Our media-art group builds its own pieces and shows them at festivals.
For next season we need a table sculpture: a mechanical flower without petals, whose arms open and close when people come near.

1. One piece, with no series to follow. It is made in our small metal workshop by one welder and one machinist. Other work can be sent out, but there is no time for moulds or press tools.
2. It has twelve arms in two tiers. Every arm swings through at least 70° on each beat, from below level to well above it. The flower is at most 250 mm across the tips.
3. It stands 530 mm tall at every moment of the beat, to match the pieces beside it.
4. It stands loose on a plinth top 700 mm wide and 600 mm deep. Controls and sensors may overhang the front edge. One person carries it, so it weighs under 9 kg.
5. The attendant sets the speed by hand, up to 60 beats a minute. It runs on demand for ten days of eight hours, in a dry hall at up to 35 °C.
6. It runs from our 12 V, 5 A adaptor and draws 21 W at most.
7. It notices a visitor 1.3 m away at the front right, where people arrive, and anyone who leans within 0.7 m of the front. We must be able to load new behaviour over USB while it stands on the plinth.
8. One switch stops it within a quarter of a beat, whatever the software does. A jam must neither break it nor overheat the drive.
9. It stands behind a rail, out of visitors' reach, and the works beyond the drive itself stay in view. From 3 m the drive should read as one bold dark body and the arms as warm and bright.

The designer's answer:

**One lift for twelve arms**

Twelve small actuators would each give 70° easily, but they bring twelve sets of leads into the flower and hide the mechanism that the group wants to show. I prefer one moving part that works every arm. The arms hinge on a central core and lie on fixed rings. When the core sinks, the rings push the arms up, and when it rises, the arms droop. Weight keeps them on the rings, so there are no springs or links.

The hinges sit 26 mm from the axis and the rings have a radius of 49 mm, so a short stroke turns an arm a long way. A crank throw of 12 mm would give only about 62°. With 16 mm, a 32 mm stroke, the lower arms go from 28° below level to 52° above it, and the upper ones from 21° below to 56° above. That is 80° and 77°.

Will the arms keep up at 60 beats a minute? Half a sweep is 0.69 rad, so they need about 0.69 × (2π)² = 27 rad/s². Gravity gives a raised arm about 97 rad/s², before friction in the hinge. I make the arms of copper tube, 12 × 1.5 and 91 long, with one end pressed flat and drilled. Each weighs π × 10.5 × 1.5 × 91 mm³ × 8.96 g/cm³ = 40 g. Aluminium would weigh under a third of that against the same grease drag, and it isn't warm in colour. Each blade turns on a stainless sleeve that an M4 screw clamps to a steel strip, so tightening the screw can't pinch the arm. The strips take six of eight even places round the core. The other two are for the posts that carry the rings.

**Driving the core up and down**

A leadscrew would have to reverse twice a second and would need end switches. A crank turns one way and limits the travel by itself. I lay the motor level behind the column, which keeps the height for the flower.

The core and arms weigh about 1.15 kg, or 11 N. I allow 30 N for dry bushes and drag, which is 30 N × 0.016 m = 0.48 N m at the crank. With bearing friction I estimate 0.73 N m, still to be measured. A bought 12 V, 20 W motor with a 50:1 planetary gearbox turns at 3000 / 50 = 60 rpm and gives 0.96 N m per ampere.

An overhung crank would hang the rod's whole load on the gearbox bearing, 121 mm away. So I use two 90 mm discs with the pin between them, and a front journal in a bronze bush on a square upright. That bush takes 121 / 166, or 73 %, of the pin's load. The gearbox bearing is the other support, which saves a bearing but asks for careful alignment. The motor therefore stands on shims of 0 to 2 mm, and slots let it move sideways.

The rod is 125 mm long between centres and leans 7.4° at most. Its fork must start beyond the discs' rims, which reach 45 + 16 = 61 mm from the pin. It starts at 70. At 30 N the lean pushes the core sideways with 30 × tan 7.4° = 3.9 N. The wrist is then 54 mm below the lower guide bush, and the two bushes are 54 mm apart, so the lower one takes twice that, 8 N, which is little. The bushes of guide, crank, rod and wrist are greased phosphor bronze.

**A crank that gives way**

The driver chops the motor's current at 1.6 A, which still means 1.5 N m, and it can't hold back the momentum of the spinning rotor. A friction slip coupling set to 1.1 N m limits both. That is 1.1 / 0.016 = 69 N at the crank pin.

Near its dead centres the crank multiplies this. With 1 mm left to the bottom, the core moves 5.3 mm per radian, so 1.1 N m becomes about 210 N. The strips close to 11 mm above the guide there. Covers would hide the works, so I rely on the rail for visitors. The attendant reaches past it to the dial, so clear polycarbonate guards must close off the crank and both ends of the guide, at some cost in weight and reflections.

**The welded frame and its errors**

For a single piece, sawn tube and laser-cut plate in S235, TIG-welded, need no tooling. Rectangular tube 15 mm high makes a low base on four rubber feet. Two splayed legs carry the guide sleeve.

Welding pulls things out of line, so the fits that matter come afterwards. The bearing tube is reamed once it is in the upright. The crank's journals are ground between centres with both discs nutted together. The guide's seats are bored before welding, and their bushes, 0.3 mm smaller than the seats, sit in epoxy while the core itself holds them in line.

**Dark drum, bright arms**

The gear motor is only 42 mm across its gearbox and would look thin behind the flower. I put it in an 80 mm housing of printed nylon, painted gloss black, held by two steel straps over rubber. Much of the rear is empty, and I accept that for the look. The frame is blackened, and the rings and posts stay bright under oil.

**Sensing, stopping and leads**

An Arduino Duemilanove takes new programs over USB. Two infrared rangers that see to about 0.8 m face the front and the right, and one for 1.5 m looks out at the front right. That one hangs on a single screw under the apron, so it can be swung clear of the plinth. A dial on a potentiometer sets the speed.

The stop switch has two poles. One cuts the supply. The other takes the motor off the driver and shorts it, which brakes it without software. A diode keeps USB power from reaching the motor. A soft pad carries the driver's heat into the steel tray.

The motor leads run forward to the foot of the left leg, where tape holds them, and no lead crosses a moving joint. Apart from the fuse and the supply's splice, the electronics sit on one tray with three M4 screws. It is built up on the bench, and comes off for repair once the supply, motor and USB leads are undone.

**Order of work**

Base and upright are welded first. The tower follows, set by a mandrel through the sleeve that stands square on a bar through the bearing tube. The rod goes on the pin before the front disc is nutted back, and the crank slides into its bush from behind. The core drops through the rings, is pinned to the rod, and gets its arms. The motor comes next and is shimmed until the coupling slides freely over both shafts with the straps tight. The tray goes on last.

**Against the brief**

1. One piece, without moulds or press tools: met.
2. Twelve arms, 70°: met, with 77° at the worst tier. Across the tips: met, about 221 mm with the arms level.
3. Height: met, 530 mm to the post tops. The raised arms stay below them.
4. Plinth: met. The base is 246 mm wide and 448 deep. With the sensor leads it takes about 290 mm of width, plus the cords to the left. Mass: about 7.6 kg by estimate, before guards, to be weighed.
5. Speed set by hand: the dial does it, but a safe reach to it is missed until the guards are made. 60 beats a minute: met at the motor's rated speed. Wear over ten days and the driver's temperature at 35 °C: to be tested.
6. Power: not shown, even without the trip. 12 V × 1.75 A = 21 W leaves nothing for the tolerance of the driver's 1.6 A limit. That tolerance and what the trip draws must both come off the limit.
7. USB loading: met. Sensing distances: within the rangers' rated spans, to be tested in the hall's light. Each sees only a narrow beam, and just one faces straight ahead, so noticing anyone along the front isn't shown. How many rangers that takes has to be worked out.
8. Stop: I estimate 15° of crank, against 90° allowed; to be tested. Jam: missed without a trip. The coupling slips and makes up to 1.1 N m × 6.3 rad/s = 7 W of heat until someone stops it, and the winding makes at most 1.6² × 1.6 Ω = 4 W. How warm they get is to be tested. Friction linings aren't made to slip for hours, so a trip outside the software must cut the motor once the crank jams. A hard object caught 0.1 mm before the end would see about 660 N, which bends the wrist pin to some 64 MPa. A front motor seat 3 mm thick would see about 220, close to its yield, and nearer the end the force still grows. So both seats are 5 mm thick: 220 × (3/5)² = 79 MPa, for about 0.3 kg more. The crank's rear stub fares worse: the gearbox bearing's share, 660 × 45 / 166 = 179 N, acts 98 mm from the rear disc, and these 17.5 N m would bend the 8 mm spigot alone to about 350 MPa, above yield. So the stub is also welded round its 10.6 mm shoulder, which brings that down to about 150. The front stub has no room for such a weld, because the crank nut sits 1.2 mm from it. The bush's share, 660 × 121 / 166 = 481 N, acts 22 mm from the front disc, and these 10.6 N m bend its 8 mm spigot to about 210 MPa, close to yield. The crank pin's 8 mm square in the rear disc is as near: 179 N × 102 mm = 18.3 N m bend it to about 214 MPa. How to strengthen both is still open. The whole load path is to be tested.
9. Crank, rod, core and hinges in view, dark drive, copper arms: met without the guards. The view through them depends on their shapes, which are still to come.

The weak spots are the open pinch points, which make the rail part of the design, and the alignment of motor and crank, which must be checked again whenever the straps come off.

**Fingers and jams, still open**

A safe reach to the dial is missed, and so is a jam left to itself. The gap above the guide opens from 11 to 43 mm on each beat and the lower arms dip into it, so a plain collar can't close it. The crank's guard needs an opening for the rod that doesn't shear a finger itself. The shapes of all the guards and their fixings have to be worked out. So has the trip: what senses a crank that stands while the motor turns on, how soon it cuts, and what it draws.

The model that follows has neither guards nor a trip. It must not be shown until it has both.

design.py (build123d, millimetres) builds the pieces and their assembly, and ends with product, the parts list, where each made piece names the folder of its shop programs. Part 1 of 3:

FILE: design.py
"""Kinetic sculpture: a gear motor and a crank lift a core, whose twelve copper arms flap over fixed rings."""
import math

from build123d import *


# ---- Base: welded rectangular tube on rubber feet
FOOT_D, FOOT_H = 12, 3  # feet
TUBE_H, TUBE_WALL, TUBE_R = 15, 1.2, 2
NARROW, WIDE, BEAM_W = 20, 40, 45  # widths of the three base sections
DECK = FOOT_H + TUBE_H
BEAM_TOP = DECK + TUBE_H
RAIL_X = 67
FRONT_Y, REAR_Y = -46, 362  # middles of the cross members
RAIL_L = REAR_Y - FRONT_Y - WIDE
FRONT_L, REAR_L, BEAM_L = 202, 240, 246
PLATE_T, PLATE_PLAY, PLATE_VENT = 2, 0.4, 3  # plates welded into the tubes' ends
SKID_L, SKID_Y = 68, -14
SKID_X = (FRONT_L + NARROW) / 2
FEET = [(side * x, y) for x, y in ((SKID_X, -38), (108, REAR_Y)) for side in (-1, 1)]

# ---- Motor and its mount
AXIS_Z = 104
MOTOR_Y, MOTOR_D, MOTOR_L, NOSE_L = 178, 80, 142, 62  # the housing: shoulder, barrel and fluted nose
HOUSING_WALL, NOSE_WALL, PRINT_PLAY = 3, 5, 0.4
COLLAR_D, COLLAR_END_D, COLLAR_L, NOSE_D, NOSE_END_D, SEAM_W, FLUTES, RECESSES = 72, 64, 38, 60, 46, 4, 12, 6
VENT, VENT_AT, VENT_ANGLES = (3, 16), 72, (124, 135, 146)
MOTOR_CAP_T, MOTOR_CAP_SPIGOT, CAP_SCREW_R, CAP_PILOT, BOSS_L = 4, 3, 33, 2.4, 12
SADDLE_W, SADDLE_RAIL = 60, 10  # the housing stands on two rails under each strap
LEAD_HOLE, LEAD_ANGLE = 5, 225
GEAR_D, GEARBOX_L, CAN_L, OUTPUT_L = 42, 50, 66, 25  # a 42 mm planetary gearbox on a 775-size motor
GEAR_PILOT_D, GEAR_PILOT_L, GEAR_PCD, GEAR_TAP_L, GEAR_SEAT_L = 25, 2, 35, 8, 17  # its face has four M4 holes
GEAR_FACE = NOSE_L - NOSE_WALL
GEAR_SCREWS = (45, 135, 225, 315)
SHAFT_D, SHAFT_FLAT, FLAT_L = 10, 4, 18  # output shaft and stubs; the flat's distance from the axis
MOTOR_TAB_R, MOTOR_TAB_L, MOTOR_TABS = 15, 7, (135, 315)  # spade terminals
STRAP_W, STRAP_T, STRAP_BEND, STRAP_LEAN = 42, 2, 2, 6
CROWN_HOLE, INSERT_D, INSERT_L = 5.5, 6, 8  # an M5 screw through the front strap's crown keeps the housing from creeping
LINER_T, LINER_ARC, LINER_SQUEEZE = 5, 250, 0.5
SEAT_TOP, SEAT_T, SEAT_L, SEAT_LAP = 51, 5, 138, 20  # each seat laps onto both pedestals
SHIM_T = 1  # picked at assembly, from 0 to 2 in steps of 0.1, to bring the gearbox level with the crank
PAD_L, PAD_T, PAD_SQUEEZE = 24, 8, 1.8  # sponge under the straps' feet, which leaves the bolts 2 mm of take-up
SHIM_TOP = SEAT_TOP + SHIM_T
STRAP_SOLE = SHIM_TOP + PAD_T - PAD_SQUEEZE
STRAP_R = MOTOR_D / 2 + LINER_T - LINER_SQUEEZE  # inside the crown
PEDESTAL_X, PEDESTAL_Y, PEDESTAL_L = 65, 252, SEAT_TOP - SEAT_T - DECK
STRAP_Y = [PEDESTAL_Y + side * (BEAM_W + STRAP_W) / 2 for side in (-1, 1)]
BOLT_X, BOLT_HOLE, BOLT_SLOT = 56, 6.6, 10  # slots let the motor be lined up sideways

# ---- Crank
THROW, CRANK_ANGLE = 16, 135
DISC_D, DISC_T, DISC_GAP = 90, 4, 38
DISC_OUT = DISC_GAP / 2 + DISC_T
RIM_HOLE_D, RIM_HOLE_R, RIM_HOLES = 2.5, 38, (48, 212)
FRONT_STUB_L, STUB_HOLLOW, STUB_HOLLOW_L = 48, 7, 10  # the front stub's hollow end stands in the mouth of the bearing tube
STUB_SPIGOT, REAR_STUB_L, REAR_FLAT = 8, 69, (42, 56)
STUB_BLANK, FRONT_GROUND, REAR_GROUND = 10.6, 11, 36  # the journals are ground from here outward, on the built-up crank
PIN_D, PIN_SQUARE, SQUARE_PRESS, PIN_THREAD = 12, 8, 0.02, 8  # a tight square at each end clocks the discs
PIN_SQUARE_L, PIN_RELIEF_D, PIN_RELIEF_L, PIN_END = 3.5, 6.2, 2.5, 10
NUT_D, NUT_H, NUT_NOTCHES, NOTCH_W, NOTCH_DEEP, NOTCH_L = 19, 10, 8, 3, 2, 5.5
COUPLING_D, COUPLING_L, COUPLING_Y, SLIP_TORQUE = 28, 38, 66, 1.1  # the slip coupling's housing, its front end, and its setting in N m
HUB_D, HUB_L, HUB_TUBE_D, HUB_TUBE_L, COUPLING_SCREW_L = 24, 10, 16, 26, 8  # its hub
COUPLING_TAP, HUB_TAP = (COUPLING_L - HUB_TUBE_L) / 2, COUPLING_L + HUB_L / 2
SLIP, RUN_PLAY, LEAD_IN = 0.04, 0.09, 0.5  # pressing closes a bush by up to 0.045, which leaves half of the running play
PRESS, BRAZE_GAP, GLUE_GAP = 0.05, 0.1, 0.3  # on the diameter
SQUARE, SQUARE_WALL = 20, 1.5  # tube of the upright and the rod
UPRIGHT_Y, UPRIGHT_TOP = -51, 120
BEARING_D, BEARING_L, BEARING_Y = 15, 31, -39

# ---- Bronze bushes: bore, outside, length, flange, flange's thickness
JOURNAL_BUSH = (SHAFT_D, 12, 12, BEARING_D, 1.5)
EYE_BUSH = (PIN_D, 16, 12, 20, 1.8)
GUIDE_BUSH = (25, 30, 13, 34, 2)
WRIST_BUSH = (8, 10, 6, 0, 0)  # short, so that the guide may lean a degree without binding

# ---- Connecting rod
ROD_L, EYE_D, EYE_L, SHANK_TOP = 125, 24, 34, 90
CHEEK, CHEEK_FROM, CHEEK_TO = 15, 70, 137
WRIST_D, WRIST_HEAD_D, WRIST_HEAD_L, WRIST_HOLLOW, WRIST_HOLLOW_L = WRIST_BUSH[0], 12, 14, 7, 10
FORK, WRIST_PLAY = SQUARE + 2 * CHEEK, 0.12
CLIP_GROOVE, CLIP_GROOVE_W, CLIP_T, CLIP_AT, WRIST_L = 6, 0.75, 0.7, FORK + 0.6, FORK + 3.8  # DIN 6799 groove
PIN_X = THROW * math.cos(math.radians(CRANK_ANGLE))
PIN_Z = AXIS_Z + THROW * math.sin(math.radians(CRANK_ANGLE))
ROD_LEAN = math.degrees(math.asin(-PIN_X / ROD_L))
WRIST_Z = PIN_Z + ROD_L * math.cos(math.radians(ROD_LEAN))

# ---- Tower
GUIDE_D, GUIDE_WALL, GUIDE_FROM, GUIDE_TO = 34, 2.5, 276, 343
LEG, LEG_TOP, LEG_KNEE, LEG_SPLAY, LEG_BEND = 12, 320, 273, 19.5, 60
LEG_X, LEG_WALL = (GUIDE_D + LEG) / 2, 1.5
WIRE, RING_R, RING_Z = 8, 49, (376, 430, 457, 523)
POST_FROM, POST_KNEE, POST_CRANK, POST_BEND, HEIGHT = 284, 314, 40, 14, 530
POST_IN, POST_OUT = (GUIDE_D + WIRE) / 2, RING_R + WIRE

# ---- Core and arms; heights are taken from the wrist
CORE_STOCK, CORE_BORE, CORE_FROM, CORE_TO = 25.4, 22, 22, 236
CORE_D, CORE_GROUND_TO = GUIDE_BUSH[0] - 0.1, 136  # the length that runs in the guide
CORE_SEAT, CORE_SEAT_L = 22.4, 16  # the foot's brazed seat
TONGUE, TONGUE_DOWN, TONGUE_UP = WRIST_BUSH[2], 10, 16
STRIP_W, STRIP_T, STRIP_FROM, STRIP_TO = 20, 2.5, 143, 278
HINGE_R, HINGES, SPARE_HOLE, SPARE_HOLE_D = 26, (155, 233), 270, 3.3
ARM_ANGLES = (315, 0, 45, 135, 180, 225)  # eight even places, less the two of the posts
ARM_D, ARM_WALL, ARM_L, ARM_FLAT, ARM_HEEL, ARM_HOLE = 12, 1.5, 91, 27, 7, 6
BLADE_W, BLADE_T, ARM_TAPER = math.pi * (ARM_D - ARM_WALL) / 2 + ARM_WALL, 2 * ARM_WALL, 1.2 * ARM_D
WASHER_T, HINGE_PLAY = 0.8, 0.3
SLEEVE_BORE, SLEEVE_PLAY, SLEEVE_RIM_D, SLEEVE_RIM_T = 4.2, 0.1, 9, 2  # the arm turns on this sleeve, whose rim keeps its taper off the strip
SLEEVE_L = BLADE_T + HINGE_PLAY
ARM_SIDE = STRIP_T / 2 + SLEEVE_RIM_T + SLEEVE_L / 2
ARM_RINGS = (RING_Z[0], RING_Z[2])

# ---- Electronics tray
TRAY_T, TRAY_BEND = 2, 2
TRAY_TOP = DECK + TRAY_T
TRAY_FRONT, TRAY_LEFT, FRONT_WALL_W = -96, -47, 62
WALL_LOW, WALL_HIGH, WALL_STEP = 18, 43, 35
CORNER_AT, CORNER_ANGLE, CORNER_W, CORNER_H = (62, -112), -35, 40, 20
TRAY_SCREWS, BOSS_D, BOSS_THREAD = [(-20, -53), (24, -53), (90, -53)], 8, 4  # tapped bosses through the front member
SHEET, SHEET_BEND = 1.5, 1.5  # the small steel brackets
M3_TAP, M3_CLEAR, M4_CLEAR, STANDOFF_D, STANDOFF_H, TIP_R = 3, 3.4, 4.5, 4.2, 8, 2
SWITCH_AT, SWITCH_TILT, SWITCH_CUT, SWITCH_PITCH = (1, 51), -12, (12.9, 19.2), 7  # cut-out and tabs of a 21 x 15 rocker
EARS, EAR_T = 37, 1.5  # hole spacing of Sharp GP2Y0A rangers
FRONT_SENSOR = (-28, 48)
BRASS_T, STAND_LEFT, STAND_RIGHT, STAND_TOP, STAND_LEG = 1.5, -36, -15, 74, 8
STAND_HOOD, STAND_SIDE, STAND_SIDE_FROM, STAND_SIDE_TO, STAND_FOOT = 5, 11, 14, 70, 13
STAND_Y = TRAY_FRONT - TRAY_BEND - TRAY_T
STALK_W, STALK_T, STALK_FOOT, STALK_SCREW, STALK_KNEES, STALK_OUT, STALK_EAR, STALK_H = 8, 3, 21, -15, (19, 38), 8, 50, 56
APRON_EAR_AT, APRON_EAR_WAY, APRON_EAR_W, APRON_EAR_L, APRON_EAR_HOLE = (58, -165), 241, 10, 10, 5.5
LOW_SWING = 82
APRON_SCREWS = [(33.5, -109), (42.5, -109)]
DIAL_AT, DIAL_D, DIAL_T, DIAL_HUB_D, DIAL_HUB_H = (38, -146), 42, 2.5, 16, 7
DIAL_EYE_D, DIAL_EYE_H = 18, 0.5  # raised ring round the bore
POT_SHAFT, POT_BUSH, POT_HOLE, POT_BUSH_L, POT_SHAFT_L = 6, 8, 8.4, 6.5, 13  # 24 mm potentiometer
POT_BRACKET_W, POT_RISE, POT_RISER, POT_FOOT, POT_NOSE = 18, 11, 26, 43, 10
APRON_TOP = TRAY_TOP + TRAY_T
POT_Z = APRON_TOP + POT_RISE
DIAL_Z = POT_Z + POT_BUSH_L + 0.5
ARDUINO, ARDUINO_AT, ARDUINO_YAW = (68.6, 53.3, 1.6), (36, -82, 33), -5
ARDUINO_HOLES = [(15.3, 2.5), (66, 17.8), (14, 50.8), (66, 45.7)]  # Arduino Duemilanove pattern, from the solder side
USB_UP, USB_BACK, HEADER_H = 15.2, 7.1, 8.5
USB_W, USB_H, USB_L, USB_BOOT = 13, 12, 30, 10  # moulding of a USB-B plug
HEADERS = [(39.4, 50.8), (57.2, 50.8), (52.1, 2.5)]  # power, analogue and digital plugs
HOLDER_W, HOLDER_LIP, HOLDER_EAR_W, HOLDER_EAR, HOLDER_FOOT = 71, 9, 12, 23, 23
HOLDER_SCREWS, HOLDER_SCREW_BACK = (28, 62), 18
CAP_D, CAP_L, CAP_FROM, CAP_UP, CLIP_AT_BOARD, CLIP_W = 18, 32, 16, 22, (43, 5), 10
DRIVER, DRIVER_AT, DRIVER_HOLES = (52, 30, 1.6), (4, -78), (-22, 22)
SUPPLY_BLOCK, MOTOR_BLOCK, STORE_BLOCK, LOGIC_BLOCK = (-20.5, 9.5), (-20.5, -9.5), (16, -9.5), (17, 10.5)  # its screw terminals J1, J2, J4, J3
DRIVER_Z = DECK + STANDOFF_H
GAP_PAD, GAP_PAD_AT = (25, 25, 7), (-3, -2)  # soft pad, squeezed by 1, that takes the bridge's heat down into the tray
TAPE_T, TAPE_W, LEAD_TAPE_L = 1, 24, 30
FUSE, FUSE_AT = (27, 10, 15), (7, 68)
SUPPLY_D, TIE_X, TIE_W = 3.5, -48, 3.6  # a cable tie takes the pull on the supply lead


def polar(radius, angle, origin=(0, 0)):
    return origin[0] + radius * math.cos(math.radians(angle)), origin[1] + radius * math.sin(math.radians(angle))


def droop(hinge, ring_z):
    """The angle below level at which an arm's tapered lower edge lies on its ring."""
    taper = math.atan2((BLADE_W - ARM_D) / 2, ARM_TAPER)
    stand_off = BLADE_W / 2 * math.cos(taper) + (ARM_FLAT - ARM_HEEL) * math.sin(taper) + WIRE / 2 + 0.02
    out, down = math.sqrt(RING_R**2 - ARM_SIDE**2) - HINGE_R, WRIST_Z + hinge - ring_z
    return math.degrees(taper + math.atan2(down, out) - math.asin(stand_off / math.hypot(out, down)))


# ======================================================================== shared features
def box_tube(w, h, length, wall=TUBE_WALL):
    """Rectangular tube along X, about its middle."""
    with BuildPart() as tube:
        with BuildSketch(Plane.YZ):
            RectangleRounded(w, h, TUBE_R)
            RectangleRounded(w - 2 * wall, h - 2 * wall, TUBE_R - wall, mode=Mode.SUBTRACT)
        extrude(amount=length / 2, both=True)
    return tube.part


def outline(*corners):
    with BuildSketch() as shape:
        with BuildLine():
            Polyline(*corners, close=True)
        make_face()
    return shape.sketch


def turned(*corners):
    """A solid of revolution about Z through (radius, z) corners."""
    with BuildPart() as solid:
        revolve(Plane.XZ * outline(*corners), Axis.Z)
    return solid.part


def drilled(d, depth, z, way=-1):
    """The room of a blind hole from z, with the drill's point."""
    return turned((0, z), (d / 2, z), (d / 2, z + way * depth), (0, z + way * (depth + 0.3 * d)))


def groove(d, z, width):
    return turned((d / 2, z), (2 * d, z), (2 * d, z + width), (d / 2, z + width))


def fold_line(start, angle, z=0, up=1):
    """Where a bend begins: X runs along it, Z is the way the flange rises, and the flange lies toward -Y."""
    return Plane((*start, z), x_dir=(*polar(1, angle), 0), z_dir=(0, 0, up))


def flange_face(line, t, r):
    """The inner face of a square flange: X along the bend, Y from the bend's end, Z through the sheet."""
    return Plane(line.from_local_coords((0, -r, r + t)), x_dir=line.x_dir, z_dir=-line.y_dir)


def flange(line, width, shape, t, r):
    with BuildPart() as wall:
        with BuildSketch(Plane(line.origin, x_dir=line.y_dir, z_dir=line.x_dir)):
            with Locations((0, r + t)):
                Circle(r + t)
                Circle(r, mode=Mode.SUBTRACT)
            Rectangle(r + t, r + t, align=(Align.MAX, Align.MIN), mode=Mode.INTERSECT)
        extrude(amount=width)
        extrude(flange_face(line, t, r) * shape, amount=t, dir=-line.y_dir)
    return wall.part


def tab(width, length, corner, *holes):
    """A flange's outline with round far corners; holes are (x, y, diameter)."""
    with BuildSketch() as shape:
        Rectangle(width, length, align=Align.MIN)
        fillet(shape.vertices().group_by(Axis.Y)[-1], corner)
        for x, y, d in holes:
            with Locations((x, y)):
                Circle(d / 2, mode=Mode.SUBTRACT)
    return shape.sketch


def bent_strip(corners, width, t):
    """Sheet bent along a middle line in XZ, at an inner radius of its thickness."""
    with BuildPart() as strip:
        with BuildSketch(Plane.XZ):
            with BuildLine():
                FilletPolyline(*corners, radius=1.5 * t)
            trace(line_width=t)
        extrude(amount=width / 2, both=True)
    return strip.part


def bush_profile(bore, outside, length, rim, rim_t, fit=PRESS):
    """A bronze bush, larger than its seat by fit: its shank runs from z = 0 up, its flange lies below."""
    r, big, lead = bore / 2, (outside + fit) / 2, 0.3
    collar = [(big, 0), (rim / 2, 0), (rim / 2, -rim_t)] if rim else [(big, lead), (big - lead, 0)]
    return [(r, lead - rim_t), (r, length - lead), (r + lead, length), (big - lead, length), (big, length - lead), *collar, (r + lead, -rim_t)]


def sleeve_profile(outside, bore, length, lead=0.3):
    r, big = bore / 2, outside / 2
    return [(r, lead), (r, length - lead), (r + lead, length), (big - lead, length), (big, length - lead), (big, lead), (big - lead, 0), (r + lead, 0)]


# ======================================================================== frame
def make_base_rail():
    return box_tube(NARROW, TUBE_H, RAIL_L)


def make_skid():
    return box_tube(NARROW, TUBE_H, SKID_L)


def make_rear_member():
    return box_tube(WIDE, TUBE_H, REAR_L)


TRAY_BOSS = sleeve_profile(BOSS_D - SLIP, BOSS_THREAD, TUBE_H)


def make_tray_boss():
    return turned(*TRAY_BOSS)


def make_front_member():
    with BuildPart() as member:
        add(box_tube(WIDE, TUBE_H, FRONT_L))
        with Locations(*[(x, y - FRONT_Y, TUBE_H / 2) for x, y in TRAY_SCREWS]):
            Hole(BOSS_D / 2)
    return member.part


def make_leg_beam():
    return box_tube(BEAM_W, TUBE_H, BEAM_L)


def end_plate_outline(width):
    with BuildSketch() as plate:
        RectangleRounded(width - 2 * TUBE_WALL - PLATE_PLAY, TUBE_H - 2 * TUBE_WALL - PLATE_PLAY, 1)
        with Locations((width / 2 - TUBE_WALL - PLATE_PLAY / 2, 0)):
            Circle(PLATE_VENT / 2, mode=Mode.SUBTRACT)
    return plate.sketch


def make_beam_end():
    with BuildPart() as plate:
        extrude(end_plate_outline(BEAM_W), PLATE_T)
    return plate.part


def make_member_end():
    with BuildPart() as plate:
        extrude(end_plate_outline(WIDE), PLATE_T)
    return plate.part


def make_skid_end():
    with BuildPart() as plate:
        extrude(end_plate_outline(NARROW), PLATE_T)
    return plate.part


def make_pedestal():
    return box_tube(BEAM_W, TUBE_H, PEDESTAL_L)


def seat_outline():
    with BuildSketch() as seat:
        Rectangle(SEAT_L, STRAP_W)
        with Locations((0, (STRAP_W + SEAT_LAP) / 2)):
            Rectangle(2 * PEDESTAL_X + TUBE_H, SEAT_LAP)
        with Locations((-BOLT_X, 0), (BOLT_X, 0)):
            SlotOverall(BOLT_SLOT, BOLT_HOLE, mode=Mode.SUBTRACT)
    return seat.sketch


def make_motor_seat():
    with BuildPart() as seat:
        extrude(seat_outline(), SEAT_T)
    return seat.part


UPRIGHT_L = UPRIGHT_TOP - DECK
UPRIGHT_HOLE = AXIS_Z - DECK - UPRIGHT_L / 2


def make_upright():
    with BuildPart() as upright:
        add(box_tube(SQUARE, SQUARE, UPRIGHT_L, SQUARE_WALL))
        with Locations(Plane.XZ * Pos(UPRIGHT_HOLE, 0)):
            Hole(BEARING_D / 2 + 0.05)
    return upright.part


BEARING_TUBE = sleeve_profile(BEARING_D, JOURNAL_BUSH[1], BEARING_L)
GUIDE_L, GUIDE_BORE, GUIDE_SEAT_L = GUIDE_TO - GUIDE_FROM, GUIDE_D - 2 * GUIDE_WALL, GUIDE_BUSH[2] + 1
GUIDE_BUSH_PROFILE = bush_profile(*GUIDE_BUSH, -GLUE_GAP)


def guide_sleeve_profile():
    """A bush seat at each end; the welds lie on the full wall between them."""
    low, *ends = sleeve_profile(GUIDE_D, GUIDE_BUSH[1], GUIDE_L)
    seat, bore = GUIDE_BUSH[1] / 2, GUIDE_BORE / 2
    cone = GUIDE_SEAT_L + 2 * (seat - bore)
    return [low, (seat, GUIDE_SEAT_L), (bore, cone), (bore, GUIDE_L - cone), (seat, GUIDE_L - GUIDE_SEAT_L), *ends]


def make_bearing_tube():
    return turned(*BEARING_TUBE)


def make_guide_sleeve():
    return turned(*guide_sleeve_profile())


LEG_DROP = LEG_KNEE - BEAM_TOP
LEG_REACH = LEG_DROP * math.tan(math.radians(LEG_SPLAY))


def make_leg():
    """The origin is at the knee; the foot is milled level."""
    with BuildPart() as leg:
        with BuildLine(Plane.XZ):
            FilletPolyline((0, LEG_TOP - LEG_KNEE), (0, 0), (1.1 * LEG_REACH, -1.1 * LEG_DROP), radius=LEG_BEND)
        with BuildSketch(Plane.XY.offset(LEG_TOP - LEG_KNEE)):
            RectangleRounded(LEG, LEG, TUBE_R)
            RectangleRounded(LEG - 2 * LEG_WALL, LEG - 2 * LEG_WALL, TUBE_R - LEG_WALL, mode=Mode.SUBTRACT)
        sweep()
        split(bisect_by=Plane.XY.offset(-LEG_DROP))
    return leg.part


POST_RISE = (POST_OUT - POST_IN) / math.tan(math.radians(POST_CRANK))


def make_post():
    """The origin is at the lower knee."""
    with BuildPart() as post:
        with BuildLine(Plane.XZ):
            FilletPolyline((0, POST_FROM - POST_KNEE), (0, 0), (POST_OUT - POST_IN, POST_RISE), (POST_OUT - POST_IN, HEIGHT - POST_KNEE), radius=POST_BEND)
        with BuildSketch(Plane.XY.offset(POST_FROM - POST_KNEE)):
            Circle(WIRE / 2)
        sweep()
    return post.part


def make_ring():
    with BuildPart() as ring:
        Torus(RING_R, WIRE / 2)
    return ring.part


def make_journal_bush():
    return turned(*bush_profile(*JOURNAL_BUSH))


def make_guide_bush():
    return turned(*GUIDE_BUSH_PROFILE)


# ======================================================================== motor mount
STRAP_MID = STRAP_R + STRAP_T / 2
STRAP_FOOT_Z = STRAP_SOLE + STRAP_T / 2 - AXIS_Z
STRAP_FLANK = polar(STRAP_MID, -STRAP_LEAN)
STRAP_HEEL = (STRAP_FLANK[0] - (STRAP_FLANK[1] - STRAP_FOOT_Z) * math.tan(math.radians(STRAP_LEAN)), STRAP_FOOT_Z)


def make_motor_strap():
    with BuildPart() as strap:
        with BuildSketch(Plane.XZ):
            with BuildLine():
                FilletPolyline((SEAT_L / 2, STRAP_FOOT_Z), STRAP_HEEL, STRAP_FLANK, radius=STRAP_BEND + STRAP_T / 2)
                mirror(about=Plane.YZ)
                CenterArc((0, 0), STRAP_MID, -STRAP_LEAN, 180 + 2 * STRAP_LEAN)
            trace(line_width=STRAP_T)
        extrude(amount=STRAP_W / 2, both=True)
        with Locations((-BOLT_X, 0, STRAP_FOOT_Z), (BOLT_X, 0, STRAP_FOOT_Z)):
            Hole(BOLT_HOLE / 2, STRAP_T)
        with Locations((0, 0, STRAP_MID)):
            Hole(CROWN_HOLE / 2, STRAP_T)
    return strap.part


def make_strap_liner():
    """A rubber strip over the housing; the crown is toward +Z."""
    with BuildPart() as liner:
        with BuildSketch(Plane.XZ):
            with BuildLine():
                CenterArc((0, 0), (MOTOR_D + LINER_T) / 2, 90 - LINER_ARC / 2, LINER_ARC)
            trace(line_width=LINER_T)
        extrude(amount=STRAP_W / 2, both=True)
        with Locations((0, 0, (MOTOR_D + LINER_T) / 2)):
            Hole(CROWN_HOLE / 2, LINER_T)
    return liner.part


def pad_outline():
    with BuildSketch() as pad:
        Rectangle(PAD_L, STRAP_W - 2)
        Circle(BOLT_HOLE / 2, mode=Mode.SUBTRACT)
    return pad.sketch


def make_seat_pad():
    with BuildPart() as pad:
        extrude(pad_outline(), PAD_T)
    return pad.part


def shim_outline():
    with BuildSketch() as shim:
        RectangleRounded(2 * BOLT_X + PAD_L, STRAP_W - 2, 1)
        with Locations((-BOLT_X, 0), (BOLT_X, 0)):
            Circle(BOLT_HOLE / 2, mode=Mode.SUBTRACT)
    return shim.sketch


def make_motor_shim():
    with BuildPart() as shim:
        extrude(shim_outline(), SHIM_T)
    return shim.part


# ======================================================================== motor housing; +Z points to the crank, +Y up
BELOW = (Align.CENTER, Align.CENTER, Align.MAX)
ABOVE = (Align.CENTER, Align.CENTER, Align.MIN)
BARREL_L, BARREL_BORE = MOTOR_L - MOTOR_CAP_T, MOTOR_D - 2 * HOUSING_WALL
STRAPS_ALONG = [MOTOR_Y - y for y in STRAP_Y]
INSERT_AT = Pos(0, MOTOR_D / 2 - 0.2, STRAPS_ALONG[0]) * Rot(-90, 0, 0)
LEAD_WAY_OUT = Rot(0, 0, LEAD_ANGLE) * Pos(BARREL_BORE / 2 + 1, 0, -HOUSING_WALL) * Rot(0, 45, 0)


def make_motor_housing():
    r, collar, nose, seam = MOTOR_D / 2, COLLAR_D / 2, NOSE_D / 2, COLLAR_L + SEAM_W
    seat, pilot, sole = (GEAR_D + PRINT_PLAY) / 2, (GEAR_PILOT_D + PRINT_PLAY) / 2, SHIM_TOP - AXIS_Z
    with BuildPart() as housing:
        # Barrel, collar, seam and nose
        add(turned((0, -BARREL_L), (r, -BARREL_L), (r, -1), (r - 1, 0), (collar, 0), (collar, 4), (collar - 1, 5), (COLLAR_END_D / 2, COLLAR_L), (nose - 1, COLLAR_L + 1),
                   (nose - 1, seam - 1), (nose, seam), (nose - 2, seam + 6), (NOSE_END_D / 2, NOSE_L), (0, NOSE_L)))
        with Locations(*[(0, sole, z) for z in STRAPS_ALONG]):  # saddles
            Box(SADDLE_W, -sole, STRAP_W - 2, align=(Align.CENTER, Align.MIN, Align.CENTER))
            Box(SADDLE_W - 2 * SADDLE_RAIL, -sole - r - 1, STRAP_W, align=(Align.CENTER, Align.MIN, Align.CENTER), mode=Mode.SUBTRACT)
        # The room inside ends in the gearbox's seat and the hole for its pilot
        add(turned((0, -BARREL_L), (BARREL_BORE / 2 + LEAD_IN, -BARREL_L), (BARREL_BORE / 2, LEAD_IN - BARREL_L), (BARREL_BORE / 2, -HOUSING_WALL - 1), (nose, 0), (nose - 4, COLLAR_L - 4),
                   (seat, GEAR_FACE - GEAR_SEAT_L), (seat, GEAR_FACE), (pilot, GEAR_FACE), (pilot, NOSE_L), (0, NOSE_L)), mode=Mode.SUBTRACT)
        with Locations(*[(*polar(GEAR_PCD / 2, angle), NOSE_L) for angle in GEAR_SCREWS]):
            Hole(M4_CLEAR / 2, NOSE_WALL)
        with Locations((0, 0, MOTOR_CAP_SPIGOT + PRINT_PLAY - BARREL_L)), PolarLocations(CAP_SCREW_R, 2):  # bosses for the cap
            Cylinder(BARREL_BORE / 2 + 1 - CAP_SCREW_R, BOSS_L, align=ABOVE)
            Cylinder(CAP_PILOT / 2, BOSS_L, align=ABOVE, mode=Mode.SUBTRACT)
        with Locations(INSERT_AT * Pos(0, 0, -1)):  # boss for the crown screw's insert
            Cylinder(INSERT_D + 0.5, INSERT_L, align=BELOW)
        with Locations(INSERT_AT):
            Hole(INSERT_D / 2, INSERT_L + 2)
        with Locations(LEAD_WAY_OUT):
            Hole(LEAD_HOLE / 2, 2 * HOUSING_WALL)
        with Locations(*[Rot(0, 0, angle) * Pos(r, 0, -VENT_AT) for angle in VENT_ANGLES]):
            Box(3 * HOUSING_WALL, *VENT, mode=Mode.SUBTRACT)
        with PolarLocations(collar - 0.4, FLUTES, 15), Locations(Pos(0, 0, 21) * Rot(0, -5, 0)):
            Cylinder(3.5, 26, mode=Mode.SUBTRACT)
        with PolarLocations(nose - 1, RECESSES), Locations(Pos(0, 0, 52) * Rot(0, -19, 0)):
            Box(6, 9, 8, mode=Mode.SUBTRACT)
    return housing.part


def make_motor_cap():
    """Closes the barrel, with slots for the motor's air; z = 0 is the barrel's end."""
    r, spigot = MOTOR_D / 2, (BARREL_BORE - PRINT_PLAY) / 2
    with BuildPart() as cap:
        add(turned((0, -MOTOR_CAP_T), (r - 2, -MOTOR_CAP_T), (r, 2 - MOTOR_CAP_T), (r, 0), (spigot, 0), (spigot, MOTOR_CAP_SPIGOT - LEAD_IN), (spigot - LEAD_IN, MOTOR_CAP_SPIGOT),
                   (CAP_SCREW_R - 4, MOTOR_CAP_SPIGOT), (CAP_SCREW_R - 4, 0), (0, 0)))
        with PolarLocations(CAP_SCREW_R, 2):
            Hole(M3_CLEAR / 2)
        with BuildSketch():
            with PolarLocations(GEAR_PCD / 2, FLUTES):
                SlotOverall(*VENT[::-1])
        extrude(amount=-MOTOR_CAP_T, mode=Mode.SUBTRACT)
    return cap.part


# ======================================================================== gear motor, bought; z = 0 is the gearbox's face
def make_motor_stator():
    r, end = GEAR_D / 2, -GEARBOX_L - CAN_L
    with BuildPart() as stator:
        with Locations((0, 0, -GEARBOX_L)):  # can with its flux ring, end shields and bearings
            add(turned((2.55, 0), (r, 0), (r, -12), (r + 1.5, -12), (r + 1.5, -44), (r, -44), (r, -CAN_L), (8, -CAN_L), (8, -CAN_L - 3), (2.55, -CAN_L - 3),
                       (2.55, 1.5 - CAN_L), (r - 1.5, 1.5 - CAN_L), (r - 1.5, -1.5), (8, -1.5), (8, -4), (2.55, -4)))
        with BuildSketch(Plane.XY.offset(-GEARBOX_L - 12)):  # two magnets
            Circle(r - 1)
            Circle(15.2, mode=Mode.SUBTRACT)
            Rectangle(GEAR_D, 15, rotation=MOTOR_TABS[0], mode=Mode.SUBTRACT)
        extrude(amount=-32)
        with Locations((0, 0, end + 8)), PolarLocations(12.8, 2, MOTOR_TABS[0]):  # brushes
            Box(14.4, 5, 6)
        with Locations((0, 0, end)), PolarLocations(MOTOR_TAB_R, 2, MOTOR_TABS[0]):
            Box(0.8, 4.8, MOTOR_TAB_L, align=BELOW)
    return stator.part


def make_motor_rotor():
    """Shaft, commutator, slotted armature with its end windings, and sun pinion."""
    with BuildPart() as rotor:
        with Locations((0, 0, -GEARBOX_L)):
            add(turned((0, -CAN_L - 2), (2.5, -CAN_L - 2), (2.5, -63), (5.5, -63), (5.5, -52), (9, -52), (11.5, -49), (11.5, -43), (14.7, -43), (14.7, -13),
                       (11.5, -13), (11.5, -8), (9, -5), (2.5, -5), (2.5, 2), (3.9, 2), (3.9, 11), (0, 11)))
        with Locations((0, 0, -GEARBOX_L - 28)), PolarLocations(14.7, 5):
            Box(6, 2.5, 30, mode=Mode.SUBTRACT)
    return rotor.part


def make_gearbox_housing():
    r = GEAR_D / 2
    with BuildPart() as housing:
        add(turned((17.5, -GEARBOX_L), (r, -GEARBOX_L), (r, -LEAD_IN), (r - LEAD_IN, 0), (GEAR_PILOT_D / 2, 0), (GEAR_PILOT_D / 2, GEAR_PILOT_L), (5.05, GEAR_PILOT_L), (5.05, -12), (17.5, -12)))
        with Locations(*[polar(GEAR_PCD / 2, angle) for angle in GEAR_SCREWS]):
            Cylinder(2, GEAR_TAP_L, align=BELOW, mode=Mode.SUBTRACT)
    return housing.part


def make_gearbox_output():
    r, carrier = (SHAFT_D - SLIP) / 2, 12 - GEARBOX_L
    with BuildPart() as output:
        add(turned((0, carrier), (15, carrier), (15, -12.1), (r, -12.1), (r, OUTPUT_L - LEAD_IN), (r - LEAD_IN, OUTPUT_L), (0, OUTPUT_L)))
        with Locations((0, 0, carrier)), PolarLocations(10.7, 3):
            add(turned((0, -10), (6.5, -10), (6.5, -1), (2, -1), (2, 0), (0, 0)))
        with Locations((SHAFT_FLAT, 0, OUTPUT_L)):
            Box(SHAFT_D, SHAFT_D, FLAT_L, align=(Align.MIN, Align.CENTER, Align.MAX), mode=Mode.SUBTRACT)
    return output.part


# ======================================================================== crank; +X points to the pin
def crank_disc(stub_side):
    with BuildPart() as disc:
        Cylinder(DISC_D / 2, DISC_T, align=(Align.CENTER, Align.CENTER, Align.MIN))
        with Locations(stub_side):
            CounterSinkHole(STUB_SPIGOT / 2, STUB_SPIGOT / 2 + LEAD_IN, counter_sink_angle=90)
        with Locations(*[polar(RIM_HOLE_R, angle) for angle in RIM_HOLES]):
            Hole(RIM_HOLE_D / 2)
        with Locations((THROW, 0)):
            Box(PIN_SQUARE, PIN_SQUARE, 3 * DISC_T, mode=Mode.SUBTRACT)
    return disc.part


def make_rear_disc():
    return crank_disc(Rot(180, 0, 0))


def make_front_disc():
    return crank_disc(Pos(0, 0, DISC_T))


FRONT_JOURNAL, REAR_JOURNAL = SHAFT_D - RUN_PLAY, SHAFT_D - SLIP


def stub_profile(length, journal, ground_from=None):
    """Without ground_from: the blank, as it is welded in."""
    r, blank, spigot = journal / 2, STUB_BLANK / 2, (STUB_SPIGOT - SLIP) / 2
    outer = [(r, length - LEAD_IN), (r, ground_from), (blank, ground_from)] if ground_from else [(blank, length - LEAD_IN - blank + r)]
    return [(0, length), (r - LEAD_IN, length), *outer, (blank, 0), (spigot, 0), (spigot, LEAD_IN - DISC_T), (spigot - LEAD_IN, -DISC_T), (0, -DISC_T)]


def make_front_stub():
    with BuildPart() as stub:
        add(turned(*stub_profile(FRONT_STUB_L, FRONT_JOURNAL, FRONT_GROUND)))
        add(drilled(STUB_HOLLOW, STUB_HOLLOW_L, FRONT_STUB_L), mode=Mode.SUBTRACT)
        with Locations((0, 0, FRONT_STUB_L)):  # seat for the grinder's centre
            CounterSinkHole(STUB_HOLLOW / 2, STUB_HOLLOW / 2 + LEAD_IN, STUB_HOLLOW_L, 90)
    return stub.part


def make_rear_stub():
    """The end beyond the flat is the pilot that lies in the coupling's hub."""
    with BuildPart() as stub:
        add(turned(*stub_profile(REAR_STUB_L, REAR_JOURNAL, REAR_GROUND)))
        with Locations((SHAFT_FLAT, 0, REAR_FLAT[1])):
            Box(SHAFT_D, SHAFT_D, REAR_FLAT[1] - REAR_FLAT[0], align=(Align.MIN, Align.CENTER, Align.MAX), mode=Mode.SUBTRACT)
    return stub.part


PIN_NECK = DISC_GAP + PIN_SQUARE_L
PIN_TIP = DISC_GAP + DISC_T + PIN_END


def crank_pin_profile():
    r, thread = (PIN_D - RUN_PLAY) / 2, PIN_THREAD / 2
    return [(0, PIN_TIP), (thread - 0.8, PIN_TIP), (thread, PIN_TIP - 0.8), (thread, PIN_NECK), (r - 1, PIN_NECK), (r, PIN_NECK - 1), (r, 1 - DISC_T), (r - 1, -DISC_T), (0, -DISC_T)]


def make_crank_pin():
    with BuildPart() as pin:
        add(turned(*crank_pin_profile()))
        add(groove(PIN_RELIEF_D, PIN_NECK, PIN_RELIEF_L), mode=Mode.SUBTRACT)
        with BuildSketch(Plane.XY.offset(DISC_GAP), Plane.XY.offset(-DISC_T)):
            Circle(PIN_D)
            Rectangle(PIN_SQUARE + SQUARE_PRESS, PIN_SQUARE + SQUARE_PRESS, mode=Mode.SUBTRACT)
        extrude(amount=DISC_T, mode=Mode.SUBTRACT)
    return pin.part


CRANK_NUT = sleeve_profile(NUT_D, PIN_THREAD, NUT_H, LEAD_IN)


def make_crank_nut():
    with BuildPart() as nut:
        add(turned(*CRANK_NUT))
        with BuildSketch(Plane.XY.offset(NUT_H)):
            with PolarLocations(NUT_D / 2, NUT_NOTCHES):  # for a hook spanner
                SlotOverall(2 * NOTCH_DEEP, NOTCH_W)
        extrude(amount=-NOTCH_L, mode=Mode.SUBTRACT)
    return nut.part


def make_coupling():
    """The slip coupling's driven half, on the rear stub; +Z points to the motor."""
    r, bore, room, web = COUPLING_D / 2, SHAFT_D / 2, (HUB_TUBE_D + SLIP) / 2, COUPLING_L - HUB_TUBE_L
    with BuildPart() as coupling:
        add(turned((bore, LEAD_IN), (bore, web), (room, web), (room, COUPLING_L), (r - LEAD_IN, COUPLING_L), (r, COUPLING_L - LEAD_IN), (r, LEAD_IN), (r - LEAD_IN, 0), (bore + LEAD_IN, 0)))
        add(groove(COUPLING_D - 2, COUPLING_L - 8, 1), mode=Mode.SUBTRACT)  # seam of the adjusting ring
        with Locations(Pos(r, 0, COUPLING_TAP) * Rot(0, 90, 0)):
            Cylinder(2.5, r, align=BELOW, mode=Mode.SUBTRACT)  # M5
    return coupling.part


def make_coupling_hub():
    """Its driving half. The gearbox's shaft and the stub's pilot share the one bore, so the coupling slips but doesn't bend."""
    r, bore, tube, start, end = HUB_D / 2, SHAFT_D / 2, HUB_TUBE_D / 2, COUPLING_L - HUB_TUBE_L, COUPLING_L + HUB_L
    with BuildPart() as hub:
        add(turned((bore, start), (bore, end - LEAD_IN), (bore + LEAD_IN, end), (r - LEAD_IN, end), (r, end - LEAD_IN), (r, COUPLING_L), (tube, COUPLING_L), (tube, start)))
        with Locations(Pos(r, 0, HUB_TAP) * Rot(0, 90, 0)):
            Cylinder(2.5, r, align=BELOW, mode=Mode.SUBTRACT)  # M5
    return hub.part


# ======================================================================== connecting rod; +X points to the wrist
ROD_EYE = sleeve_profile(EYE_D, EYE_BUSH[1], EYE_L)


def make_rod_eye():
    return turned(*ROD_EYE)


def make_eye_bush():
    return turned(*bush_profile(*EYE_BUSH))


def make_rod_shank():
    with BuildPart() as shank:
        with Locations((SHANK_TOP / 2, 0)):
            add(box_tube(SQUARE, SQUARE, SHANK_TOP, SQUARE_WALL))
        Hole(EYE_D / 2)  # coped to the eye
    return shank.part


def make_rod_cheek():
    with BuildPart() as cheek:
        with Locations(((CHEEK_FROM + CHEEK_TO) / 2, 0)):
            add(box_tube(CHEEK, CHEEK, CHEEK_TO - CHEEK_FROM, SQUARE_WALL))
        with Locations((ROD_L, 0)):
            Hole(WRIST_D / 2)
    return cheek.part


def wrist_pin_profile():
    r, head, lead = (WRIST_D - WRIST_PLAY) / 2, WRIST_HEAD_D / 2, LEAD_IN
    return [(0, WRIST_L), (r - lead, WRIST_L), (r, WRIST_L - lead), (r, 0), (head, 0), (head, lead - WRIST_HEAD_L), (head - lead, -WRIST_HEAD_L), (0, -WRIST_HEAD_L)]


def make_wrist_pin():
    with BuildPart() as pin:
        add(turned(*wrist_pin_profile()))
        add(groove(CLIP_GROOVE, CLIP_AT, CLIP_GROOVE_W), mode=Mode.SUBTRACT)
        add(drilled(WRIST_HOLLOW, WRIST_HOLLOW_L, -WRIST_HEAD_L, 1), mode=Mode.SUBTRACT)
    return pin.part


# ======================================================================== core and arms; the origin is at the wrist
def core_tube_profile():
    r, seat, bore, deep = CORE_D / 2, CORE_SEAT / 2, CORE_BORE / 2, CORE_FROM + CORE_SEAT_L + 1
    return [(bore, CORE_TO), (CORE_STOCK / 2, CORE_TO), (CORE_STOCK / 2, CORE_GROUND_TO), (r, CORE_GROUND_TO), (r, CORE_FROM + 0.3),
            (r - 0.3, CORE_FROM), (seat + 0.3, CORE_FROM), (seat, CORE_FROM + 0.3), (seat, deep), (bore, deep + 1)]


def make_core_tube():
    return turned(*core_tube_profile())


CORE_FOOT_D = CORE_D - 0.1


def core_foot_profile():
    r, spigot, top = CORE_FOOT_D / 2, (CORE_SEAT - BRAZE_GAP) / 2, CORE_FROM + CORE_SEAT_L
    return [(0, top), (spigot - LEAD_IN, top), (spigot, top - LEAD_IN), (spigot, CORE_FROM), (r, CORE_FROM), (r, 1 - TONGUE_DOWN), (r - 1, -TONGUE_DOWN), (0, -TONGUE_DOWN)]


def make_core_foot():
    with BuildPart() as foot:
        add(turned(*core_foot_profile()))
        with Locations(*[(0, side * (TONGUE + CORE_D) / 2, TONGUE_UP) for side in (-1, 1)]):
            Box(2 * CORE_D, CORE_D, 2 * CORE_D, align=(Align.CENTER, Align.CENTER, Align.MAX), mode=Mode.SUBTRACT)
        with Locations(Plane.XZ):
            Hole(WRIST_BUSH[1] / 2)
    return foot.part


def make_wrist_bush():
    return turned(*bush_profile(*WRIST_BUSH))


def strip_outline():
    with BuildSketch() as strip:
        with Locations((CORE_STOCK / 2, STRIP_FROM)):
            Rectangle(STRIP_W, STRIP_TO - STRIP_FROM, align=Align.MIN)
        fillet(strip.vertices().group_by(Axis.X)[-1], 1)
    return strip.sketch


def make_core_strip():
    with BuildPart() as strip:
        extrude(strip_outline(), STRIP_T)
        with Locations(*[(HINGE_R, z) for z in HINGES]):
            Hole(2)  # M4
        with Locations((HINGE_R, SPARE_HOLE)):
            Hole(SPARE_HOLE_D / 2)
    return strip.part


def hinge_sleeve_profile():
    """The shank runs from z = 0 up, the rim lies below."""
    bore, r, rim, lead = SLEEVE_BORE / 2, (ARM_HOLE - SLEEVE_PLAY) / 2, SLEEVE_RIM_D / 2, 0.2
    return [(bore, lead - SLEEVE_RIM_T), (bore, SLEEVE_L), (r - lead, SLEEVE_L), (r, SLEEVE_L - lead), (r, 0), (rim, 0), (rim, -SLEEVE_RIM_T), (bore + lead, -SLEEVE_RIM_T)]


def make_hinge_sleeve():
    return turned(*hinge_sleeve_profile())


def make_arm():
    """Tube with one end pressed flat; the origin is at the hinge."""
    flat_end = Plane.YZ.offset(ARM_FLAT - ARM_HEEL)
    round_start = flat_end.offset(ARM_TAPER)
    with BuildPart() as arm:
        with BuildSketch(flat_end) as blade:
            SlotOverall(BLADE_W, BLADE_T, rotation=90)
        extrude(amount=-ARM_FLAT)
        with BuildSketch(round_start) as tube:
            Circle(ARM_D / 2)
        extrude(amount=ARM_L - ARM_FLAT - ARM_TAPER)
        loft([blade.sketch, tube.sketch])
        with BuildSketch(flat_end.offset(1)):
            SlotOverall(BLADE_W - 3 * ARM_WALL, 0.4, rotation=90)
        with BuildSketch(round_start) as bore:
            Circle(ARM_D / 2 - ARM_WALL)
        loft(mode=Mode.SUBTRACT)
        extrude(bore.sketch, ARM_L, mode=Mode.SUBTRACT)
        with Locations(Plane.XZ):
            Hole(ARM_HOLE / 2)
    return arm.part


# ======================================================================== electronics tray and its brackets
FRONT_FOLD = fold_line((TRAY_LEFT, TRAY_FRONT), 0)
CORNER_FOLD = fold_line(CORNER_AT, CORNER_ANGLE)
CORNER_END = polar(CORNER_W, CORNER_ANGLE, CORNER_AT)
WALL_FOOT = DECK + TRAY_T + TRAY_BEND
STALK_AT = Pos(*CORNER_END, TRAY_TOP) * Rot(0, 0, CORNER_ANGLE) * Pos(-2, 6)
ON_ARDUINO = Pos(ARDUINO_AT) * Rot(0, 0, ARDUINO_YAW) * Rot(90, 0, 0)
HOLDER_BACK = STANDOFF_H - SHEET
STALK_SCREW_AT = tuple((STALK_AT * Pos(STALK_SCREW, 0)).position)[:2]
HOLDER_SCREWS_AT = [tuple((ON_ARDUINO * Pos(x, 0, HOLDER_BACK - SHEET_BEND - HOLDER_SCREW_BACK)).position)[:2] for x in HOLDER_SCREWS]
TRAY_BOLTS = [STALK_SCREW_AT, *HOLDER_SCREWS_AT, *APRON_SCREWS]
TRAY_STANDOFFS = [(DRIVER_AT[0] + x, DRIVER_AT[1]) for x in DRIVER_HOLES]


def tray_floor():
    notch = SQUARE / 2 + 4  # clears the upright's weld
    with BuildSketch() as floor:
        add(outline((TRAY_LEFT, TRAY_FRONT), (24, TRAY_FRONT), (24, -118), (48, -118), (56, -104), polar(-6, CORNER_ANGLE, CORNER_AT), CORNER_END, (112, -110), (112, -46),
                    (notch, -46), (notch, UPRIGHT_Y - notch), (-notch, UPRIGHT_Y - notch), (-notch, -46), (-27, -46), (-27, -62), (TRAY_LEFT, -90)))
        fillet([v for v in floor.vertices() if round(v.X) == 112 or round(v.Y) == -118], TIP_R)
        with Locations(*TRAY_BOLTS):
            Circle(M3_CLEAR / 2, mode=Mode.SUBTRACT)
        with Locations(*TRAY_SCREWS):
            Circle(M4_CLEAR / 2, mode=Mode.SUBTRACT)
    return floor.sketch


def tray_front_wall():
    with BuildSketch() as wall:
        add(outline((0, 0), (FRONT_WALL_W, 0), (FRONT_WALL_W, WALL_HIGH), (WALL_STEP, WALL_HIGH), (WALL_STEP, WALL_LOW), (0, WALL_LOW)))
        fillet(wall.vertices().filter_by_position(Axis.Y, 1, WALL_HIGH), 2)
        with Locations((SWITCH_AT[0] - TRAY_LEFT, SWITCH_AT[1] - WALL_FOOT)):
            Rectangle(*SWITCH_CUT, rotation=SWITCH_TILT, mode=Mode.SUBTRACT)
        with Locations((FRONT_SENSOR[0] - TRAY_LEFT, FRONT_SENSOR[1] - EARS / 2 - WALL_FOOT)):
            Circle(M3_CLEAR / 2, mode=Mode.SUBTRACT)
    return wall.sketch


def tray_flanges():
    return [(FRONT_FOLD, FRONT_WALL_W, tray_front_wall()), (CORNER_FOLD, CORNER_W, tab(CORNER_W, CORNER_H, 1))]


def make_tray():
    with BuildPart() as tray:
        extrude(tray_floor(), TRAY_T, dir=(0, 0, 1))
        for wall in tray_flanges():
            add(flange(*wall, TRAY_T, TRAY_BEND))
        with Locations(*TRAY_STANDOFFS):
            Hole(STANDOFF_D / 2, TRAY_T)
    return tray.part


def stand_back():
    low = 2 * BRASS_T
    with BuildSketch() as back:
        add(outline((STAND_RIGHT - STAND_LEG, low), (STAND_RIGHT, low), (STAND_RIGHT, STAND_TOP), (STAND_LEFT, STAND_TOP), (STAND_LEFT, 22), (STAND_RIGHT - STAND_LEG, 11)))
        with Locations(FRONT_SENSOR), GridLocations(0, EARS, 1, 2):
            Circle(M3_CLEAR / 2, mode=Mode.SUBTRACT)
    return back.sketch


def stand_flanges():
    hood, side = STAND_RIGHT - STAND_LEFT, STAND_SIDE_TO - STAND_SIDE_FROM
    return [(fold_line((STAND_RIGHT, STAND_TOP), 180), hood, tab(hood, STAND_HOOD, 1)),
            (fold_line((STAND_RIGHT, STAND_SIDE_FROM), 90), side, tab(side, STAND_SIDE, 2)),
            (fold_line((STAND_RIGHT - STAND_LEG, 2 * BRASS_T), 0), STAND_LEG, tab(STAND_LEG, STAND_FOOT, 3, (STAND_LEG / 2, STAND_FOOT - 4, 3)))]


def make_sensor_stand():
    with BuildPart() as stand:
        extrude(stand_back(), BRASS_T, dir=(0, 0, 1))
        for wall in stand_flanges():
            add(flange(*wall, BRASS_T, BRASS_T))
    return stand.part


STALK_LINE = [(-STALK_FOOT, STALK_T / 2), (0, STALK_T / 2), (0, STALK_KNEES[0]), (STALK_OUT, STALK_KNEES[1]), (STALK_OUT, STALK_H)]

def make_sensor_stalk():
    with BuildPart() as stalk:
        add(bent_strip(STALK_LINE, STALK_W, STALK_T))
        with Locations(Pos(STALK_SCREW, 0), Pos(STALK_OUT, 0, STALK_EAR) * Rot(0, 90, 0)):
            Hole(M3_CLEAR / 2, STALK_T)
    return stalk.part


APRON_FOLD = fold_line(APRON_EAR_AT, APRON_EAR_WAY, TRAY_T, -1)


def apron_plate():
    ear_end = polar(APRON_EAR_W, APRON_EAR_WAY, APRON_EAR_AT)
    with BuildSketch() as plate:
        with BuildLine():
            Polyline((37, -184), (39, -171), (8, -167), (27, -147), (27, -102), (51, -102), (53, -113), (89, -138))
            RadiusArc((89, -138), APRON_EAR_AT, 45)
            Line(APRON_EAR_AT, ear_end)
            RadiusArc(ear_end, (37, -184), 45)
        make_face()
        fillet([v for axis in (Axis.X, Axis.Y) for end in (0, -1) for v in plate.vertices().group_by(axis)[end]], TIP_R)
        with Locations(*APRON_SCREWS):
            Circle(M3_CLEAR / 2, mode=Mode.SUBTRACT)
    return plate.sketch


def apron_flanges():
    return [(APRON_FOLD, APRON_EAR_W, tab(APRON_EAR_W, APRON_EAR_L, 3, (APRON_EAR_W / 2, APRON_EAR_HOLE, M3_CLEAR)))]


def make_apron():
    with BuildPart() as apron:
        extrude(apron_plate(), TRAY_T, dir=(0, 0, 1))
        add(flange(*apron_flanges()[0], TRAY_T, TRAY_BEND))
    return apron.part


POT_LINE = [(POT_FOOT, SHEET / 2), (POT_RISER, SHEET / 2), (POT_RISER, POT_RISE + SHEET / 2), (-POT_NOSE, POT_RISE + SHEET / 2)]
POT_BRACKET_HOLES = [(y - DIAL_AT[1], DIAL_AT[0] - x) for x, y in APRON_SCREWS]


def make_dial_bracket():
    with BuildPart() as bracket:
        add(bent_strip(POT_LINE, POT_BRACKET_W, SHEET))
        Hole(POT_HOLE / 2)
        with Locations(*POT_BRACKET_HOLES):
            Hole(M3_CLEAR / 2)
    return bracket.part


def dial_profile():
    """The hub's end is z = 0, and the face lies below it."""
    face, rim, bore = -DIAL_HUB_H - DIAL_T, DIAL_D / 2, POT_SHAFT / 2
    eye = face - DIAL_EYE_H
    return [(bore, 0), (DIAL_HUB_D / 2, 0), (DIAL_HUB_D / 2, -DIAL_HUB_H), (rim, -DIAL_HUB_H), (rim, face + 0.8), (rim - 0.8, face),
            (DIAL_EYE_D / 2 + DIAL_EYE_H, face), (DIAL_EYE_D / 2, eye), (bore + 1.2, eye), (bore, eye + 1.2)]


def make_dial():
    with BuildPart() as dial:
        add(turned(*dial_profile()))
        with Locations(Pos(DIAL_HUB_D / 2, 0, -DIAL_HUB_H / 2) * Rot(0, 90, 0)):
            Hole(M3_TAP / 2, DIAL_HUB_D / 2)
    return dial.part


HOLDER_LOW = TRAY_TOP - ARDUINO_AT[2] + SHEET + SHEET_BEND


def holder_plate():
    with BuildSketch() as plate:
        add(outline((0, HOLDER_LOW), (HOLDER_W, HOLDER_LOW), (HOLDER_W, HOLDER_EAR), (HOLDER_W - HOLDER_EAR_W, HOLDER_EAR), (HOLDER_W - HOLDER_EAR_W, HOLDER_LIP), (0, HOLDER_LIP)))
        fillet(plate.vertices().filter_by_position(Axis.Y, 0, HOLDER_EAR), 2)
        with Locations(CLIP_AT_BOARD):
            Circle(M3_CLEAR / 2, mode=Mode.SUBTRACT)
    return plate.sketch


def holder_flanges():
    holes = [(HOLDER_W - x, HOLDER_SCREW_BACK, M3_CLEAR) for x in HOLDER_SCREWS]
    return [(fold_line((HOLDER_W, HOLDER_LOW), 180, SHEET, -1), HOLDER_W, tab(HOLDER_W, HOLDER_FOOT, 2, *holes))]


def make_board_holder():
    with BuildPart() as holder:
        extrude(holder_plate(), SHEET, dir=(0, 0, 1))
        add(flange(*holder_flanges()[0], SHEET, SHEET_BEND))
        with Locations(*ARDUINO_HOLES[:2]):
            Hole(STANDOFF_D / 2, SHEET)
    return holder.part


def make_driver_board():
    with BuildPart() as board:
        with BuildSketch():
            Rectangle(*DRIVER[:2])
            with Locations(*[(x, 0) for x in DRIVER_HOLES]):
                Circle(1.6, mode=Mode.SUBTRACT)
        extrude(amount=DRIVER[2])
    return board.part


# ======================================================================== bought parts
def make_arduino():
    """The solder side is z = 0; the parts hang below it."""
    w, h, t = ARDUINO
    with BuildPart() as board:
        extrude(outline((0, 0), (64.5, 0), (66, 1.5), (66, 12.8), (w, 15.3), (w, 48.2), (66, 50.8), (66, h), (0, h)), t, dir=(0, 0, -1))
        with Locations(*ARDUINO_HOLES):
            Hole(1.6)
        parts = [(1.7, USB_UP, 16, 12, 11), (5.2, 45.7, 14, 9, 11), (46.4, 36.8, 35, 10, 7.5), (24, 27, 11, 4.5, 3.5), (20, 44, 6.3, 6.3, 6), (27, 44, 6.3, 6.3, 6), (54, 25, 6, 6, 4),
                 (39.4, 50.8, 15.3, 2.5, HEADER_H), (57.2, 50.8, 15.3, 2.5, HEADER_H), (33, 2.5, 20.3, 2.5, HEADER_H), (54.5, 2.5, 20.3, 2.5, HEADER_H)]
        for x, y, *size in parts:  # USB socket, jack, processor, crystal, capacitors, reset button, headers
            with Locations((x, y, -t)):
                Box(*size, align=BELOW)
        with Locations(*[(x, y, -t - HEADER_H) for x, y in HEADERS]), GridLocations(2.54, 0, 6, 1):
            Box(0.64 - PRESS, 0.64, 7, align=ABOVE, mode=Mode.SUBTRACT)
        with Locations((-6.3, USB_UP, -USB_BACK)):  # mouth of the USB-B socket
            Box(18, 8.1, 7.4, mode=Mode.SUBTRACT)
        for x, y, rows, count in ((46.4, 36.8, 2, 14), (39.4, 50.8, 1, 6), (57.2, 50.8, 1, 6), (64.9, 25.4, 1, 2)):  # solder joints
            with Locations((x, y)), GridLocations(2.54, 7.62, count, rows):
                Cone(0.85, 0.35, 1.2, align=ABOVE)
        with Locations((5.5, 45.7), (11.5, 45.7), (8.5, 50.4), (4, 21.2), (4, 9.2)):
            Cone(2, 0.9, 1.6, align=ABOVE)
    return board.part


def make_thermal_pad():
    with BuildPart() as pad:
        Box(*GAP_PAD, align=ABOVE)
    return pad.part


def ranger_base():
    """Sharp GP2Y0A body: its back is z = 0, its socket opens toward -X."""
    with BuildPart() as base:
        with BuildSketch():
            SlotCenterToCenter(EARS, 7.5, rotation=90)
            with GridLocations(0, EARS, 1, 2):
                Circle(1.6, mode=Mode.SUBTRACT)
        extrude(amount=EAR_T)
        Box(13, 29.5, 6.3, align=ABOVE)
        with Locations((-9.45, 0)):
            Box(5.9, 10.1, 6, align=ABOVE)
        with Locations((-12.4, 0, 3)):  # JST PH, three ways
            Box(9, 7.9, 4.5, mode=Mode.SUBTRACT)
    return base.part


def make_short_ranger():
    with BuildPart() as ranger:
        add(ranger_base())
        Box(8.4, 29.5, 13.5, align=ABOVE)
        with Locations((0, 4.2, 13.5)):
            Box(8.4, 3.5, 4, mode=Mode.SUBTRACT)
        with Locations((0, 10.3, 13.5)):  # emitter's lens
            Hole(3.2, 0.8)
        with Locations((0, -6.2, 13.5)):  # receiver's window
            Box(6.4, 14.5, 1.6, mode=Mode.SUBTRACT)
    return ranger.part


def make_long_ranger():
    with BuildPart() as ranger:
        add(ranger_base())
        Box(11, 29.5, 12, align=ABOVE)
        with GridLocations(0, 17.5, 1, 2):
            Cylinder(5.9, 21.6, align=ABOVE)
        with Locations((0, 0, 21.6)), GridLocations(0, 17.5, 1, 2):
            Hole(4.9, 1.2)
    return ranger.part


def make_sensor_plug():
    with BuildPart() as plug:
        Box(6.9, 7.9 + PRESS, 4.5, align=(Align.MAX, Align.CENTER, Align.CENTER))
        with Locations((-6.9, 0)):
            Box(2, 9.5, 5.5)
    return plug.part


def make_header_plug():
    with BuildPart() as plug:
        Box(15.2, 2.5, 14, align=BELOW)
        with GridLocations(2.54, 0, 6, 1):
            Box(0.64, 0.64, 6, align=ABOVE)
    return plug.part
